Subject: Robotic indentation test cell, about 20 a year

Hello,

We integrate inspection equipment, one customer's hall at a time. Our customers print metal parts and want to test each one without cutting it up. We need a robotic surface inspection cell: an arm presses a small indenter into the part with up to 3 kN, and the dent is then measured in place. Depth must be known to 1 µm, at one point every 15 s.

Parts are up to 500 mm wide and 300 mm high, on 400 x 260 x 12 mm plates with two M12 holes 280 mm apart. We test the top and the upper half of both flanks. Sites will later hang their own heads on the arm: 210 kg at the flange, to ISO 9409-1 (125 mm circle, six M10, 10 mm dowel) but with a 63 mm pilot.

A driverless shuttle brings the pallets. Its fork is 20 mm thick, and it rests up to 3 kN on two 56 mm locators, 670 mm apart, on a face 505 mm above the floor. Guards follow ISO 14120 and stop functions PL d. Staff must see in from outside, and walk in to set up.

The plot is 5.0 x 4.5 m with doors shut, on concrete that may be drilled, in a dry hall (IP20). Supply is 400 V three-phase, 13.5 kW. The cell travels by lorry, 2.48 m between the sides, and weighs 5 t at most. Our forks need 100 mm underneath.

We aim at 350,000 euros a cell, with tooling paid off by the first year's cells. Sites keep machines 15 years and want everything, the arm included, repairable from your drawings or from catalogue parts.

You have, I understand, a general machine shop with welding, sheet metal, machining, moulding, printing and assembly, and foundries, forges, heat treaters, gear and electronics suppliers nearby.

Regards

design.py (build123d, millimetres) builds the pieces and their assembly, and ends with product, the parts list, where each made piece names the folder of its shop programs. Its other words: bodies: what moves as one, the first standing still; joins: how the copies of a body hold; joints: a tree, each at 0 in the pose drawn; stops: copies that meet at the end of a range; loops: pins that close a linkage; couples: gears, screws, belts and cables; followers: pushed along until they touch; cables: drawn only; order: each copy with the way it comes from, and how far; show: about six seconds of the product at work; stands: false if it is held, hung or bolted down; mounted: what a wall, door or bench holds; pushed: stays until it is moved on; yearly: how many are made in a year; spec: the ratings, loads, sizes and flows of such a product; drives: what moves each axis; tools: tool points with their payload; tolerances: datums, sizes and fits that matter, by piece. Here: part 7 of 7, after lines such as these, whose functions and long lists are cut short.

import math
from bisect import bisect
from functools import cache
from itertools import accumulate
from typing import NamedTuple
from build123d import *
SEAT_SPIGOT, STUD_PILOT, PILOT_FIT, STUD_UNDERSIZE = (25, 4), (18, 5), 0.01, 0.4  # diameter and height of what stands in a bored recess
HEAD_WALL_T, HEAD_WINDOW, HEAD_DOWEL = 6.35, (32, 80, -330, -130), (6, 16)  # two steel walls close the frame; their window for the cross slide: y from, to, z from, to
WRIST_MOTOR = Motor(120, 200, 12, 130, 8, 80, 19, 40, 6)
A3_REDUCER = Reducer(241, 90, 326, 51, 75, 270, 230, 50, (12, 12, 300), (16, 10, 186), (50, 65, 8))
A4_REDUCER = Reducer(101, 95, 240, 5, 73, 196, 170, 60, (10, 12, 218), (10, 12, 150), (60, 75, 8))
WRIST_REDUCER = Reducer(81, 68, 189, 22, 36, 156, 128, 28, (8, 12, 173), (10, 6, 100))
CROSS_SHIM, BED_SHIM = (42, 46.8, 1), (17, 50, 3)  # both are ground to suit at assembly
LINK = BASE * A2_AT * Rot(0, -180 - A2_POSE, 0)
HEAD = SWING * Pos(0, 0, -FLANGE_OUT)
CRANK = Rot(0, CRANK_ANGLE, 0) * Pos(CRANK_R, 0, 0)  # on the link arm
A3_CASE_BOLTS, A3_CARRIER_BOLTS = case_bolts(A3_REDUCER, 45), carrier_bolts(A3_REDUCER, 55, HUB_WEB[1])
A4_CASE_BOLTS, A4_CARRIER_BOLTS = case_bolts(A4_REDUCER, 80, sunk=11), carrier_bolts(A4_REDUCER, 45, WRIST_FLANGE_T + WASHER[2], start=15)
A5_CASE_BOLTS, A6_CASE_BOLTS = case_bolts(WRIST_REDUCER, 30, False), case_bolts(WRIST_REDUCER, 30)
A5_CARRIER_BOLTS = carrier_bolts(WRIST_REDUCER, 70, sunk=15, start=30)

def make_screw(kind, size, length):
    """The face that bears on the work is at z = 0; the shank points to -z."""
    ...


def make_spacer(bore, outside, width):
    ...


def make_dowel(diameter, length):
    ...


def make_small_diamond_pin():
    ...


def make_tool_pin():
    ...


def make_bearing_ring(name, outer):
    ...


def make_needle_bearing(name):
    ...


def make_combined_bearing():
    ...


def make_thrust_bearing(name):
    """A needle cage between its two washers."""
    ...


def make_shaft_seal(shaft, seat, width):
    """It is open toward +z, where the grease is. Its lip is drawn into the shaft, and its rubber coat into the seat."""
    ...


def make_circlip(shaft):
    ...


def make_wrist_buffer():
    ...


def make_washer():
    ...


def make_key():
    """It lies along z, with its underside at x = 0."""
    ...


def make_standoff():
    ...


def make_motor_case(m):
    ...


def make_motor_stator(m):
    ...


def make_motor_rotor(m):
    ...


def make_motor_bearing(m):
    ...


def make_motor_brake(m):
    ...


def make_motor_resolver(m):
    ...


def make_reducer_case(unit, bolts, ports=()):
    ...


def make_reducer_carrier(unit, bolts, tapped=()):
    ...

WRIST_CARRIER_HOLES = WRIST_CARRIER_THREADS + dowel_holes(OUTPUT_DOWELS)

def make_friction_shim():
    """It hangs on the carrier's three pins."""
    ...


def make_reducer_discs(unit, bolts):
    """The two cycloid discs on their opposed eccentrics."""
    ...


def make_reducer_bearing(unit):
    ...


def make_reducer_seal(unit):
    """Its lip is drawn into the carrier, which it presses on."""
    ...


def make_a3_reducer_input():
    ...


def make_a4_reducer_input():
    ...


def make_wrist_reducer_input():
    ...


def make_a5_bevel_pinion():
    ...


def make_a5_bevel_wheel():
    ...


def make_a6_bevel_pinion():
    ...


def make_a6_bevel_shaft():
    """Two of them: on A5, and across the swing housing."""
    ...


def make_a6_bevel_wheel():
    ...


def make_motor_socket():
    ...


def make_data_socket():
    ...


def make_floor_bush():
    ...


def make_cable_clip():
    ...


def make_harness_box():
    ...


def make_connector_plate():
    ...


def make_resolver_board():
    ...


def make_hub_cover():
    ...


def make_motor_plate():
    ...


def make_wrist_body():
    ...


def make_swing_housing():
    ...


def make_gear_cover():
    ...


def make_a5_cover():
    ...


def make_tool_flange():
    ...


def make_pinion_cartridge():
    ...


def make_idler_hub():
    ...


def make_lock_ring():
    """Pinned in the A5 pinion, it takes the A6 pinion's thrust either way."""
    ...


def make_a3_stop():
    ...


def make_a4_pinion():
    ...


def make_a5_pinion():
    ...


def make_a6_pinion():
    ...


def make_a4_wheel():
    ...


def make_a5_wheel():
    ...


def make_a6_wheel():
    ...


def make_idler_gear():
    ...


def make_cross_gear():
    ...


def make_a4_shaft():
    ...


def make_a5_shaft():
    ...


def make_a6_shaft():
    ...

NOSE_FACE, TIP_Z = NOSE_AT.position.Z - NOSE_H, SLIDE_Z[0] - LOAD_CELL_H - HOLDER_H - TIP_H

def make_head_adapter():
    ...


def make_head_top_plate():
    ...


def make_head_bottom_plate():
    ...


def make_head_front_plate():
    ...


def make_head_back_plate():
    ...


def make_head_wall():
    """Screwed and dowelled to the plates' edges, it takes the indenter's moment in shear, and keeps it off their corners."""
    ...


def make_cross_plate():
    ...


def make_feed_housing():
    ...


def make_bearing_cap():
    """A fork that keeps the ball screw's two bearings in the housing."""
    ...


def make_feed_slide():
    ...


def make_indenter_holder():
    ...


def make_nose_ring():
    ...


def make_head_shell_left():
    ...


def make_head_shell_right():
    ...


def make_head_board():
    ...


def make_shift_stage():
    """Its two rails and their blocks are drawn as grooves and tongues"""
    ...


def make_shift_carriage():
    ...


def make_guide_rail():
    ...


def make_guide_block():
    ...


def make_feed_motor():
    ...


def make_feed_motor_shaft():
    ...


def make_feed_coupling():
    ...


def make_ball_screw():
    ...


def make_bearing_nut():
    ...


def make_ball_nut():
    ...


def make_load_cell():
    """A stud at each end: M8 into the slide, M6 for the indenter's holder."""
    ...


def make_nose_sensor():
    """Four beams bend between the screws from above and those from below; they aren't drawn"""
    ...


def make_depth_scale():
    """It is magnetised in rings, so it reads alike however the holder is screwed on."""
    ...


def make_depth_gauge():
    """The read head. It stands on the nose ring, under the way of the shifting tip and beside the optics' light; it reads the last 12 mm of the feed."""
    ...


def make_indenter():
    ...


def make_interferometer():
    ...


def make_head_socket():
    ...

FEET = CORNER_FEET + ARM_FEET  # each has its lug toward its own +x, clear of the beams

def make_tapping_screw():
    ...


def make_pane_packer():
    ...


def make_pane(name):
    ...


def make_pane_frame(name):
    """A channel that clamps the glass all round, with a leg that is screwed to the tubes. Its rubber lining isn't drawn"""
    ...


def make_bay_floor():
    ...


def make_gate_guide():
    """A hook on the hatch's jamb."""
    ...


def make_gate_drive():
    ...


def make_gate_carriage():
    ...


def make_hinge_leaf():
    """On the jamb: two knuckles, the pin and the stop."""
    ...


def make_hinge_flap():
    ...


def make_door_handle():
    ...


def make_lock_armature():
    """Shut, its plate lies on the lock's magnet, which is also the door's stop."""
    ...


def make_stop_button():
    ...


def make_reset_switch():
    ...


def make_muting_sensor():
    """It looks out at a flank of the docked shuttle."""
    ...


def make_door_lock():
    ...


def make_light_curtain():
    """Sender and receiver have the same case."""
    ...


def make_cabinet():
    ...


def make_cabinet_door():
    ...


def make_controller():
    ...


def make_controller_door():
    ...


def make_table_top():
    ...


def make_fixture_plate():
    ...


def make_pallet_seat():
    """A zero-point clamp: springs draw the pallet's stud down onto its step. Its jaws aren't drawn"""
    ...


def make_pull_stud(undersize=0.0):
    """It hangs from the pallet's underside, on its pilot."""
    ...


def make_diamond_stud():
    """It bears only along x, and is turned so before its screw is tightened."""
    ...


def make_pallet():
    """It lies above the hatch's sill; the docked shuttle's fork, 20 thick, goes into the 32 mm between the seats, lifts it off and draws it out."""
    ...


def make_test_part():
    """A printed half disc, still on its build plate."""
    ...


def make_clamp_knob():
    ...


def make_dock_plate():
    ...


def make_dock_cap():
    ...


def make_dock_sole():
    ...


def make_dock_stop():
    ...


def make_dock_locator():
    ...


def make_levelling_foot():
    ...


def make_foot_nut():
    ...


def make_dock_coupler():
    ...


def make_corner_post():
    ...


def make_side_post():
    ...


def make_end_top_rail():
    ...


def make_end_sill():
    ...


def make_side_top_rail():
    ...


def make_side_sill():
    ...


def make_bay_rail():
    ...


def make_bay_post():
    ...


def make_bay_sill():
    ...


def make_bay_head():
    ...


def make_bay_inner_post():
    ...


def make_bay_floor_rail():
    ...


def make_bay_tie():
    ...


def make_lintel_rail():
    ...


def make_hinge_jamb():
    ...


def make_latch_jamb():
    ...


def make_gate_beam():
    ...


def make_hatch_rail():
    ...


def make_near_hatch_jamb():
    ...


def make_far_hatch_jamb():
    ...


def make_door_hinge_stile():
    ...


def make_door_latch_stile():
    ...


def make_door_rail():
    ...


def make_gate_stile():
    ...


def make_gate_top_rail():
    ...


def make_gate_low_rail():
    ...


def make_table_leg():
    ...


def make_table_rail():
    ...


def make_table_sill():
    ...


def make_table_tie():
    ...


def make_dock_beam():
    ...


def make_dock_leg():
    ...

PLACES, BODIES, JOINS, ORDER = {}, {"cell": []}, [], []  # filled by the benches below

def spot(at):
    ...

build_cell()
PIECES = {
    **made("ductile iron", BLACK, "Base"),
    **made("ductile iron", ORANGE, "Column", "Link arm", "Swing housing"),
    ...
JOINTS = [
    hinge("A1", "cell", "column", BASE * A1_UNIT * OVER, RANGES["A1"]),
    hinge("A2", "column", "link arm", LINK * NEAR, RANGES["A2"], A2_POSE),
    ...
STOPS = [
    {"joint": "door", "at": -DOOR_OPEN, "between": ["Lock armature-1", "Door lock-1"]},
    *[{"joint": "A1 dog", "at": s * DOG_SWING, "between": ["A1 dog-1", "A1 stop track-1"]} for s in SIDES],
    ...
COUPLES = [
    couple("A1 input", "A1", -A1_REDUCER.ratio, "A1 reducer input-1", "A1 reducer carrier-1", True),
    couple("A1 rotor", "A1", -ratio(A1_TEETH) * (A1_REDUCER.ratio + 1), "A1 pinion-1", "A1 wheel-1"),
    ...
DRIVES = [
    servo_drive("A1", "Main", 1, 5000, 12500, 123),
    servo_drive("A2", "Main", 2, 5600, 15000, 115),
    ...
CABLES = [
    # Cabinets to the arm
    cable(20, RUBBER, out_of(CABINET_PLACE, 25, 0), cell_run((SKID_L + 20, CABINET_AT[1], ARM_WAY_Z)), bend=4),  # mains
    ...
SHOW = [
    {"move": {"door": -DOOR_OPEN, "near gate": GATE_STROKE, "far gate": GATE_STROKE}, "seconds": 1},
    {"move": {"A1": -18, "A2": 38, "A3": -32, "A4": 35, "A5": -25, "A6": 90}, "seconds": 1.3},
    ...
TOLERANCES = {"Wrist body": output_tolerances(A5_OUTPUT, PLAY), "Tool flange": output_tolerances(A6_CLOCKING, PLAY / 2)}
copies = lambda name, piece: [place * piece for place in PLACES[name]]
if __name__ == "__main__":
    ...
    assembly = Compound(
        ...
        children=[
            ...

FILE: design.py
            PLACES["A3 reducer input"][0] * make_a3_reducer_input(),  # A3 reducer input-1
            PLACES["A3 reducer case"][0] * make_reducer_case(A3_REDUCER, A3_CASE_BOLTS),  # A3 reducer case-1
            PLACES["A3 reducer discs"][0] * make_reducer_discs(A3_REDUCER, A3_CARRIER_BOLTS),  # A3 reducer discs-1
            *copies("A3 reducer seal", make_reducer_seal(A3_REDUCER)),  # A3 reducer seal
            *copies("A3 reducer bearing", make_reducer_bearing(A3_REDUCER)),  # A3 reducer bearing
            PLACES["A3 reducer shaft seal"][0] * make_shaft_seal(*A3_REDUCER.shaft_seal),  # A3 reducer shaft seal-1
            PLACES["A3 stop"][0] * make_a3_stop(),  # A3 stop-1
            PLACES["Shaft seal 45x62x7"][0] * make_shaft_seal(45, 62, 7),  # Shaft seal 45x62x7-1
            *copies("Dowel 8x20", make_dowel(8, 20)),  # Dowel 8x20
            *copies("Diamond pin 8x20", make_small_diamond_pin()),  # Diamond pin 8x20
            PLACES["A4 shaft"][0] * make_a4_shaft(),  # A4 shaft-1
            *copies("Bearing 61909 inner", make_bearing_ring("61909", False)),  # Bearing 61909 inner
            *copies("Bearing 61909 outer", make_bearing_ring("61909", True)),  # Bearing 61909 outer
            PLACES["Spacer 45x52x4"][0] * make_spacer(45, 52, 4),  # Spacer 45x52x4-1
            PLACES["Shaft seal 30x37x4"][0] * make_shaft_seal(30, 37, 4),  # Shaft seal 30x37x4-1
            PLACES["Needle bearing HK3012"][0] * make_needle_bearing("HK3012"),  # Needle bearing HK3012-1
            PLACES["A4 wheel"][0] * make_a4_wheel(),  # A4 wheel-1
            PLACES["A5 shaft"][0] * make_a5_shaft(),  # A5 shaft-1
            PLACES["Shaft seal 17x23x4"][0] * make_shaft_seal(17, 23, 4),  # Shaft seal 17x23x4-1
            *copies("Needle bearing HK1712", make_needle_bearing("HK1712")),  # Needle bearing HK1712
            PLACES["Thrust bearing AXK3047"][0] * make_thrust_bearing("AXK3047"),  # Thrust bearing AXK3047-1
            PLACES["A5 wheel"][0] * make_a5_wheel(),  # A5 wheel-1
            PLACES["A6 shaft"][0] * make_a6_shaft(),  # A6 shaft-1
            PLACES["Thrust bearing AXK1730"][0] * make_thrust_bearing("AXK1730"),  # Thrust bearing AXK1730-1
            PLACES["A6 wheel"][0] * make_a6_wheel(),  # A6 wheel-1
            PLACES["Spacer 15x20x8"][0] * make_spacer(15, 20, 8),  # Spacer 15x20x8-1
            PLACES["Motor plate"][0] * make_motor_plate(),  # Motor plate-1
            PLACES["Bearing 6002 inner"][0] * make_bearing_ring("6002", False),  # Bearing 6002 inner-1
            PLACES["Bearing 6002 outer"][0] * make_bearing_ring("6002", True),  # Bearing 6002 outer-1
            *copies("Wrist motor case", make_motor_case(WRIST_MOTOR)),  # Wrist motor case
            *copies("Wrist motor rotor", make_motor_rotor(WRIST_MOTOR)),  # Wrist motor rotor
            *copies("Wrist motor stator", make_motor_stator(WRIST_MOTOR)),  # Wrist motor stator
            *copies("Wrist motor brake", make_motor_brake(WRIST_MOTOR)),  # Wrist motor brake
            *copies("Wrist motor resolver", make_motor_resolver(WRIST_MOTOR)),  # Wrist motor resolver
            *copies("Wrist motor bearing", make_motor_bearing(WRIST_MOTOR)),  # Wrist motor bearing
            PLACES["A4 pinion"][0] * make_a4_pinion(),  # A4 pinion-1
            PLACES["A5 pinion"][0] * make_a5_pinion(),  # A5 pinion-1
            PLACES["A6 pinion"][0] * make_a6_pinion(),  # A6 pinion-1
            PLACES["A4 reducer carrier"][0] * make_reducer_carrier(A4_REDUCER, A4_CARRIER_BOLTS),  # A4 reducer carrier-1
            PLACES["A4 reducer input"][0] * make_a4_reducer_input(),  # A4 reducer input-1
            PLACES["A4 reducer case"][0] * make_reducer_case(A4_REDUCER, A4_CASE_BOLTS),  # A4 reducer case-1
            PLACES["A4 reducer discs"][0] * make_reducer_discs(A4_REDUCER, A4_CARRIER_BOLTS),  # A4 reducer discs-1
            *copies("A4 reducer seal", make_reducer_seal(A4_REDUCER)),  # A4 reducer seal
            *copies("A4 reducer bearing", make_reducer_bearing(A4_REDUCER)),  # A4 reducer bearing
            PLACES["A4 reducer shaft seal"][0] * make_shaft_seal(*A4_REDUCER.shaft_seal),  # A4 reducer shaft seal-1
            PLACES["Shaft seal 30x40x7"][0] * make_shaft_seal(30, 40, 7),  # Shaft seal 30x40x7-1
            PLACES["A6 bevel pinion"][0] * make_a6_bevel_pinion(),  # A6 bevel pinion-1
            PLACES["Bearing 61805 inner"][0] * make_bearing_ring("61805", False),  # Bearing 61805 inner-1
            PLACES["Bearing 61805 outer"][0] * make_bearing_ring("61805", True),  # Bearing 61805 outer-1
            PLACES["Lock ring"][0] * make_lock_ring(),  # Lock ring-1
            PLACES["Combined bearing NX25"][0] * make_combined_bearing(),  # Combined bearing NX25-1
            PLACES["Spacer 42x46.8x1"][0] * make_spacer(*CROSS_SHIM),  # Spacer 42x46.8x1-1
            *copies("Bearing 6204 inner", make_bearing_ring("6204", False)),  # Bearing 6204 inner
            *copies("Bearing 6204 outer", make_bearing_ring("6204", True)),  # Bearing 6204 outer
            PLACES["Circlip 25"][0] * make_circlip(25),  # Circlip 25-1
            PLACES["A5 bevel pinion"][0] * make_a5_bevel_pinion(),  # A5 bevel pinion-1
            *copies("Dowel 4x6", make_dowel(4, 6)),  # Dowel 4x6
            PLACES["Pinion cartridge"][0] * make_pinion_cartridge(),  # Pinion cartridge-1
            PLACES["Circlip 45"][0] * make_circlip(45),  # Circlip 45-1
            PLACES["Wrist body"][0] * make_wrist_body(),  # Wrist body-1
            PLACES["Swing housing"][0] * make_swing_housing(),  # Swing housing-1
            *copies("Wrist buffer", make_wrist_buffer()),  # Wrist buffer
            PLACES["Idler hub"][0] * make_idler_hub(),  # Idler hub-1
            *copies("Bearing 6004 inner", make_bearing_ring("6004", False)),  # Bearing 6004 inner
            *copies("Bearing 6004 outer", make_bearing_ring("6004", True)),  # Bearing 6004 outer
            *copies("A6 bevel shaft", make_a6_bevel_shaft()),  # A6 bevel shaft
            PLACES["Spacer 20x23.5x7"][0] * make_spacer(20, 23.5, 7),  # Spacer 20x23.5x7-1
            *copies("Key", make_key()),  # Key
            PLACES["Shaft seal 80x95x8"][0] * make_shaft_seal(80, 95, 8),  # Shaft seal 80x95x8-1
            PLACES["Bearing 61815 inner"][0] * make_bearing_ring("61815", False),  # Bearing 61815 inner-1
            PLACES["Bearing 61815 outer"][0] * make_bearing_ring("61815", True),  # Bearing 61815 outer-1
            PLACES["Cross gear"][0] * make_cross_gear(),  # Cross gear-1
            PLACES["Idler gear"][0] * make_idler_gear(),  # Idler gear-1
            PLACES["Gear cover"][0] * make_gear_cover(),  # Gear cover-1
            *copies("Spacer 20x23.5x3", make_spacer(20, 23.5, 3)),  # Spacer 20x23.5x3
            *copies("Wrist reducer carrier", make_reducer_carrier(WRIST_REDUCER, A5_CARRIER_BOLTS, WRIST_CARRIER_HOLES)),  # Wrist reducer carrier
            *copies("Wrist reducer input", make_wrist_reducer_input()),  # Wrist reducer input
            *copies("Wrist reducer case", make_reducer_case(WRIST_REDUCER, A5_CASE_BOLTS)),  # Wrist reducer case
            *copies("Wrist reducer discs", make_reducer_discs(WRIST_REDUCER, A5_CARRIER_BOLTS)),  # Wrist reducer discs
            *copies("Wrist reducer seal", make_reducer_seal(WRIST_REDUCER)),  # Wrist reducer seal
            *copies("Wrist reducer bearing", make_reducer_bearing(WRIST_REDUCER)),  # Wrist reducer bearing
            PLACES["A5 bevel wheel"][0] * make_a5_bevel_wheel(),  # A5 bevel wheel-1
            PLACES["A5 cover"][0] * make_a5_cover(),  # A5 cover-1
            PLACES["A6 bevel wheel"][0] * make_a6_bevel_wheel(),  # A6 bevel wheel-1
            PLACES["Tool flange"][0] * make_tool_flange(),  # Tool flange-1
            PLACES["Diamond pin 10x24"][0] * make_tool_pin(),  # Diamond pin 10x24-1
            PLACES["Friction shim"][0] * make_friction_shim(),  # Friction shim-1
            *copies("Washer", make_washer()),  # Washer
            PLACES["Harness box"][0] * make_harness_box(),  # Harness box-1
            *copies("Cable clip", make_cable_clip()),  # Cable clip
            *copies("Hub cover", make_hub_cover()),  # Hub cover
            PLACES["Connector plate"][0] * make_connector_plate(),  # Connector plate-1
            *copies("Standoff", make_standoff()),  # Standoff
            PLACES["Resolver board"][0] * make_resolver_board(),  # Resolver board-1
            PLACES["Motor socket"][0] * make_motor_socket(),  # Motor socket-1
            *copies("Data socket", make_data_socket()),  # Data socket
            PLACES["Head adapter"][0] * make_head_adapter(),  # Head adapter-1
            PLACES["Head top plate"][0] * make_head_top_plate(),  # Head top plate-1
            PLACES["Head back plate"][0] * make_head_back_plate(),  # Head back plate-1
            PLACES["Shift stage"][0] * make_shift_stage(),  # Shift stage-1
            PLACES["Shift carriage"][0] * make_shift_carriage(),  # Shift carriage-1
            PLACES["Cross plate"][0] * make_cross_plate(),  # Cross plate-1
            *copies("Guide rail", make_guide_rail()),  # Guide rail
            *copies("Guide block", make_guide_block()),  # Guide block
            PLACES["Feed slide"][0] * make_feed_slide(),  # Feed slide-1
            PLACES["Ball screw"][0] * make_ball_screw(),  # Ball screw-1
            PLACES["Ball nut"][0] * make_ball_nut(),  # Ball nut-1
            *copies("Bearing 7200 inner", make_bearing_ring("7200", False)),  # Bearing 7200 inner
            *copies("Bearing 7200 outer", make_bearing_ring("7200", True)),  # Bearing 7200 outer
            PLACES["Bearing nut"][0] * make_bearing_nut(),  # Bearing nut-1
            PLACES["Feed housing"][0] * make_feed_housing(),  # Feed housing-1
            PLACES["Bearing cap"][0] * make_bearing_cap(),  # Bearing cap-1
            PLACES["Feed coupling"][0] * make_feed_coupling(),  # Feed coupling-1
            PLACES["Feed motor"][0] * make_feed_motor(),  # Feed motor-1
            PLACES["Feed motor shaft"][0] * make_feed_motor_shaft(),  # Feed motor shaft-1
            PLACES["Load cell"][0] * make_load_cell(),  # Load cell-1
            PLACES["Indenter holder"][0] * make_indenter_holder(),  # Indenter holder-1
            PLACES["Indenter"][0] * make_indenter(),  # Indenter-1
            PLACES["Interferometer"][0] * make_interferometer(),  # Interferometer-1
            PLACES["Head bottom plate"][0] * make_head_bottom_plate(),  # Head bottom plate-1
            PLACES["Nose sensor"][0] * make_nose_sensor(),  # Nose sensor-1
            PLACES["Nose ring"][0] * make_nose_ring(),  # Nose ring-1
            PLACES["Head front plate"][0] * make_head_front_plate(),  # Head front plate-1
            *copies("Head wall", make_head_wall()),  # Head wall
            *copies("Dowel 6x16", make_dowel(*HEAD_DOWEL)),  # Dowel 6x16
            PLACES["Depth scale"][0] * make_depth_scale(),  # Depth scale-1
            PLACES["Depth gauge"][0] * make_depth_gauge(),  # Depth gauge-1
            PLACES["Head board"][0] * make_head_board(),  # Head board-1
            PLACES["Head shell left"][0] * make_head_shell_left(),  # Head shell left-1
            PLACES["Head shell right"][0] * make_head_shell_right(),  # Head shell right-1
            PLACES["Head socket"][0] * make_head_socket(),  # Head socket-1
            *copies("Table sill", make_table_sill()),  # Table sill
            *copies("Table leg", make_table_leg()),  # Table leg
            *copies("Table rail", make_table_rail()),  # Table rail
            *copies("Table tie", make_table_tie()),  # Table tie
            PLACES["Table top"][0] * make_table_top(),  # Table top-1
            PLACES["Fixture plate"][0] * make_fixture_plate(),  # Fixture plate-1
            PLACES["Pallet"][0] * make_pallet(),  # Pallet-1
            *copies("Pallet seat", make_pallet_seat()),  # Pallet seat
            PLACES["Pull stud"][0] * make_pull_stud(),  # Pull stud-1
            PLACES["Diamond stud"][0] * make_diamond_stud(),  # Diamond stud-1
            *copies("Undersize stud", make_pull_stud(STUD_UNDERSIZE)),  # Undersize stud
            PLACES["Test part"][0] * make_test_part(),  # Test part-1
            *copies("Clamp knob", make_clamp_knob()),  # Clamp knob
            *copies("End sill", make_end_sill()),  # End sill
            *copies("Corner post", make_corner_post()),  # Corner post
            *copies("End top rail", make_end_top_rail()),  # End top rail
            PLACES["Near hatch jamb"][0] * make_near_hatch_jamb(),  # Near hatch jamb-1
            PLACES["Far hatch jamb"][0] * make_far_hatch_jamb(),  # Far hatch jamb-1
            *copies("Hatch rail", make_hatch_rail()),  # Hatch rail
            *copies("Gate guide", make_gate_guide()),  # Gate guide
            *copies("Side top rail", make_side_top_rail()),  # Side top rail
            *copies("Side post", make_side_post()),  # Side post
            *copies("Side sill", make_side_sill()),  # Side sill
            *copies("Lintel rail", make_lintel_rail()),  # Lintel rail
            PLACES["Gate beam"][0] * make_gate_beam(),  # Gate beam-1
            *copies("Stop button", make_stop_button()),  # Stop button
            *copies("Light curtain", make_light_curtain()),  # Light curtain
            *copies("Reset switch", make_reset_switch()),  # Reset switch
            *copies("Loading pane", make_pane("Loading pane")),  # Loading pane
            *copies("Loading pane frame", make_pane_frame("Loading pane")),  # Loading pane frame
            *copies("Pane packer", make_pane_packer()),  # Pane packer
            *copies("Muting sensor", make_muting_sensor()),  # Muting sensor
            *copies("Tapping screw", make_tapping_screw()),  # Tapping screw
            PLACES["Apron pane"][0] * make_pane("Apron pane"),  # Apron pane-1
            PLACES["Apron pane frame"][0] * make_pane_frame("Apron pane"),  # Apron pane frame-1
            PLACES["Transom pane"][0] * make_pane("Transom pane"),  # Transom pane-1
            PLACES["Transom pane frame"][0] * make_pane_frame("Transom pane"),  # Transom pane frame-1
            PLACES["Rear pane"][0] * make_pane("Rear pane"),  # Rear pane-1
            PLACES["Rear pane frame"][0] * make_pane_frame("Rear pane"),  # Rear pane frame-1
            *copies("Side pane", make_pane("Side pane")),  # Side pane
            *copies("Side pane frame", make_pane_frame("Side pane")),  # Side pane frame
            *copies("Lintel pane", make_pane("Lintel pane")),  # Lintel pane
            *copies("Lintel pane frame", make_pane_frame("Lintel pane")),  # Lintel pane frame
            *copies("Bay sill", make_bay_sill()),  # Bay sill
            *copies("Bay inner post", make_bay_inner_post()),  # Bay inner post
            *copies("Bay head", make_bay_head()),  # Bay head
            *copies("Bay tie", make_bay_tie()),  # Bay tie
            *copies("Bay post", make_bay_post()),  # Bay post
            *copies("Bay rail", make_bay_rail()),  # Bay rail
            *copies("Bay floor rail", make_bay_floor_rail()),  # Bay floor rail
            *copies("Bay floor", make_bay_floor()),  # Bay floor
            PLACES["Bay pane"][0] * make_pane("Bay pane"),  # Bay pane-1
            PLACES["Bay pane frame"][0] * make_pane_frame("Bay pane"),  # Bay pane frame-1
            *copies("Bay end pane", make_pane("Bay end pane")),  # Bay end pane
            *copies("Bay end pane frame", make_pane_frame("Bay end pane")),  # Bay end pane frame
            *copies("Bay roof pane", make_pane("Bay roof pane")),  # Bay roof pane
            *copies("Bay roof pane frame", make_pane_frame("Bay roof pane")),  # Bay roof pane frame
            PLACES["Hinge jamb"][0] * make_hinge_jamb(),  # Hinge jamb-1
            PLACES["Latch jamb"][0] * make_latch_jamb(),  # Latch jamb-1
            PLACES["Door lock"][0] * make_door_lock(),  # Door lock-1
            PLACES["Floor bush"][0] * make_floor_bush(),  # Floor bush-1
            PLACES["Door side pane"][0] * make_pane("Door side pane"),  # Door side pane-1
            PLACES["Door side pane frame"][0] * make_pane_frame("Door side pane"),  # Door side pane frame-1
            *copies("Gate drive", make_gate_drive()),  # Gate drive
            *copies("Gate carriage", make_gate_carriage()),  # Gate carriage
            *copies("Gate stile", make_gate_stile()),  # Gate stile
            *copies("Gate top rail", make_gate_top_rail()),  # Gate top rail
            *copies("Gate low rail", make_gate_low_rail()),  # Gate low rail
            *copies("Gate pane", make_pane("Gate pane")),  # Gate pane
            *copies("Gate pane frame", make_pane_frame("Gate pane")),  # Gate pane frame
            PLACES["Door hinge stile"][0] * make_door_hinge_stile(),  # Door hinge stile-1
            *copies("Door rail", make_door_rail()),  # Door rail
            PLACES["Door latch stile"][0] * make_door_latch_stile(),  # Door latch stile-1
            PLACES["Door pane"][0] * make_pane("Door pane"),  # Door pane-1
            PLACES["Door pane frame"][0] * make_pane_frame("Door pane"),  # Door pane frame-1
            PLACES["Door handle"][0] * make_door_handle(),  # Door handle-1
            PLACES["Lock armature"][0] * make_lock_armature(),  # Lock armature-1
            *copies("Hinge leaf", make_hinge_leaf()),  # Hinge leaf
            *copies("Hinge flap", make_hinge_flap()),  # Hinge flap
            PLACES["Cabinet"][0] * make_cabinet(),  # Cabinet-1
            PLACES["Cabinet door"][0] * make_cabinet_door(),  # Cabinet door-1
            PLACES["Controller"][0] * make_controller(),  # Controller-1
            PLACES["Controller door"][0] * make_controller_door(),  # Controller door-1
            PLACES["Dock beam"][0] * make_dock_beam(),  # Dock beam-1
            *copies("Dock cap", make_dock_cap()),  # Dock cap
            *copies("Dock leg", make_dock_leg()),  # Dock leg
            *copies("Dock sole", make_dock_sole()),  # Dock sole
            *copies("Levelling foot", make_levelling_foot()),  # Levelling foot
            *copies("Foot nut", make_foot_nut()),  # Foot nut
            PLACES["Dock plate"][0] * make_dock_plate(),  # Dock plate-1
            PLACES["Near dock locator"][0] * make_dock_locator(),  # Near dock locator-1
            PLACES["Dock locator"][0] * make_dock_locator(),  # Dock locator-1
            *copies("Dock stop", make_dock_stop()),  # Dock stop
            PLACES["Dock coupler"][0] * make_dock_coupler(),  # Dock coupler-1
            *copies("Countersunk screw M4x10", make_screw("ISO10642", 4, 10)),  # Countersunk screw M4x10
            *copies("Countersunk screw M4x12", make_screw("ISO10642", 4, 12)),  # Countersunk screw M4x12
            *copies("Countersunk screw M6x16", make_screw("ISO10642", 6, 16)),  # Countersunk screw M6x16
            *copies("Hexagon bolt M24x70", make_screw("ISO4017", 24, 70)),  # Hexagon bolt M24x70
            *copies("Set screw M10x10", make_screw("ISO4026", 10, 10)),  # Set screw M10x10
            *copies("Set screw M16x30", make_screw("ISO4026", 16, 30)),  # Set screw M16x30
            *copies("Cap screw M3x6", make_screw("ISO4762", 3, 6)),  # Cap screw M3x6
            *copies("Cap screw M3x8", make_screw("ISO4762", 3, 8)),  # Cap screw M3x8
            *copies("Cap screw M3x10", make_screw("ISO4762", 3, 10)),  # Cap screw M3x10
            *copies("Cap screw M3x14", make_screw("ISO4762", 3, 14)),  # Cap screw M3x14
            *copies("Cap screw M4x10", make_screw("ISO4762", 4, 10)),  # Cap screw M4x10
            *copies("Cap screw M4x14", make_screw("ISO4762", 4, 14)),  # Cap screw M4x14
            *copies("Cap screw M4x16", make_screw("ISO4762", 4, 16)),  # Cap screw M4x16
            *copies("Cap screw M4x20", make_screw("ISO4762", 4, 20)),  # Cap screw M4x20
            *copies("Cap screw M5x16", make_screw("ISO4762", 5, 16)),  # Cap screw M5x16
            *copies("Cap screw M5x80", make_screw("ISO4762", 5, 80)),  # Cap screw M5x80
            *copies("Cap screw M6x10", make_screw("ISO4762", 6, 10)),  # Cap screw M6x10
            *copies("Cap screw M6x12", make_screw("ISO4762", 6, 12)),  # Cap screw M6x12
            *copies("Cap screw M6x14", make_screw("ISO4762", 6, 14)),  # Cap screw M6x14
            *copies("Cap screw M6x16", make_screw("ISO4762", 6, 16)),  # Cap screw M6x16
            *copies("Cap screw M6x20", make_screw("ISO4762", 6, 20)),  # Cap screw M6x20
            *copies("Cap screw M6x25", make_screw("ISO4762", 6, 25)),  # Cap screw M6x25
            *copies("Cap screw M6x30", make_screw("ISO4762", 6, 30)),  # Cap screw M6x30
            *copies("Cap screw M6x55", make_screw("ISO4762", 6, 55)),  # Cap screw M6x55
            *copies("Cap screw M8x20", make_screw("ISO4762", 8, 20)),  # Cap screw M8x20
            *copies("Cap screw M8x25", make_screw("ISO4762", 8, 25)),  # Cap screw M8x25
            *copies("Cap screw M8x30", make_screw("ISO4762", 8, 30)),  # Cap screw M8x30
            *copies("Cap screw M10x20", make_screw("ISO4762", 10, 20)),  # Cap screw M10x20
            *copies("Cap screw M10x25", make_screw("ISO4762", 10, 25)),  # Cap screw M10x25
            *copies("Cap screw M10x30", make_screw("ISO4762", 10, 30)),  # Cap screw M10x30
            *copies("Cap screw M10x45", make_screw("ISO4762", 10, 45)),  # Cap screw M10x45
            *copies("Cap screw M10x60", make_screw("ISO4762", 10, 60)),  # Cap screw M10x60
            *copies("Cap screw M10x70", make_screw("ISO4762", 10, 70)),  # Cap screw M10x70
            *copies("Cap screw M10x80", make_screw("ISO4762", 10, 80)),  # Cap screw M10x80
            *copies("Cap screw M12x40", make_screw("ISO4762", 12, 40)),  # Cap screw M12x40
            *copies("Cap screw M12x45", make_screw("ISO4762", 12, 45)),  # Cap screw M12x45
            *copies("Cap screw M12x50", make_screw("ISO4762", 12, 50)),  # Cap screw M12x50
            *copies("Cap screw M12x70", make_screw("ISO4762", 12, 70)),  # Cap screw M12x70
            *copies("Cap screw M12x90", make_screw("ISO4762", 12, 90)),  # Cap screw M12x90
            *copies("Cap screw M16x40", make_screw("ISO4762", 16, 40)),  # Cap screw M16x40
            *copies("Cap screw M16x55", make_screw("ISO4762", 16, 55)),  # Cap screw M16x55
            *copies("Cap screw M16x60", make_screw("ISO4762", 16, 60)),  # Cap screw M16x60
            *copies("Cap screw M16x80", make_screw("ISO4762", 16, 80)),  # Cap screw M16x80
            *copies("Cap screw M16x100", make_screw("ISO4762", 16, 100)),  # Cap screw M16x100
            *copies("Cap screw M16x160", make_screw("ISO4762", 16, 160)),  # Cap screw M16x160
            *copies("Button screw M4x12", make_screw("ISO7380", 4, 12)),  # Button screw M4x12
            *copies("Button screw M5x16", make_screw("ISO7380", 5, 16)),  # Button screw M5x16
            *copies("Button screw M6x20", make_screw("ISO7380", 6, 20)),  # Button screw M6x20
        ]
    )

product = {
    "name": "Robotic indentation test cell",
    "yearly": 20,
    "stands": False,
    "mounted": [f"{piece}-{k + 1}" for piece in ("Sole plate", "Floor anchor") for k in range(len(FEET))],
    "pieces": PIECES,
    "bodies": BODIES,
    "joins": JOINS,
    "joints": JOINTS,
    "stops": STOPS,
    "followers": [{"joint": "A1 dog", "between": ["Dog buffer-1", "Column-1"], "pushed": True}],
    "loops": [{"between": ["rod", "link arm"], "at": spot(LINK * CRANK), "axis": [0, 1, 0]}],
    "couples": COUPLES,
    "drives": DRIVES,
    "tools": [{"on": "Tool flange-1", "at": spot(HEAD), "payload_kg": 210}],
    "tolerances": TOLERANCES,
    "cables": CABLES,
    "order": ORDER,
    "show": SHOW,
    "spec": {
        "grams": 3_800_000,  # an estimate: 1070 kg of arm, with skid, cabin, cabinets, stations and head
        "volts": 400,
        "watts": 13500,
        "ip": 20,  # the head is open at its nose and air inlet: the cell works dry, indoors
        "loads": [{"on": "Indenter-1", "newtons": 3000, "way": [0, 0, 1], "at": spot(HEAD * Pos(0, 0, TIP_Z))}],
    },
}
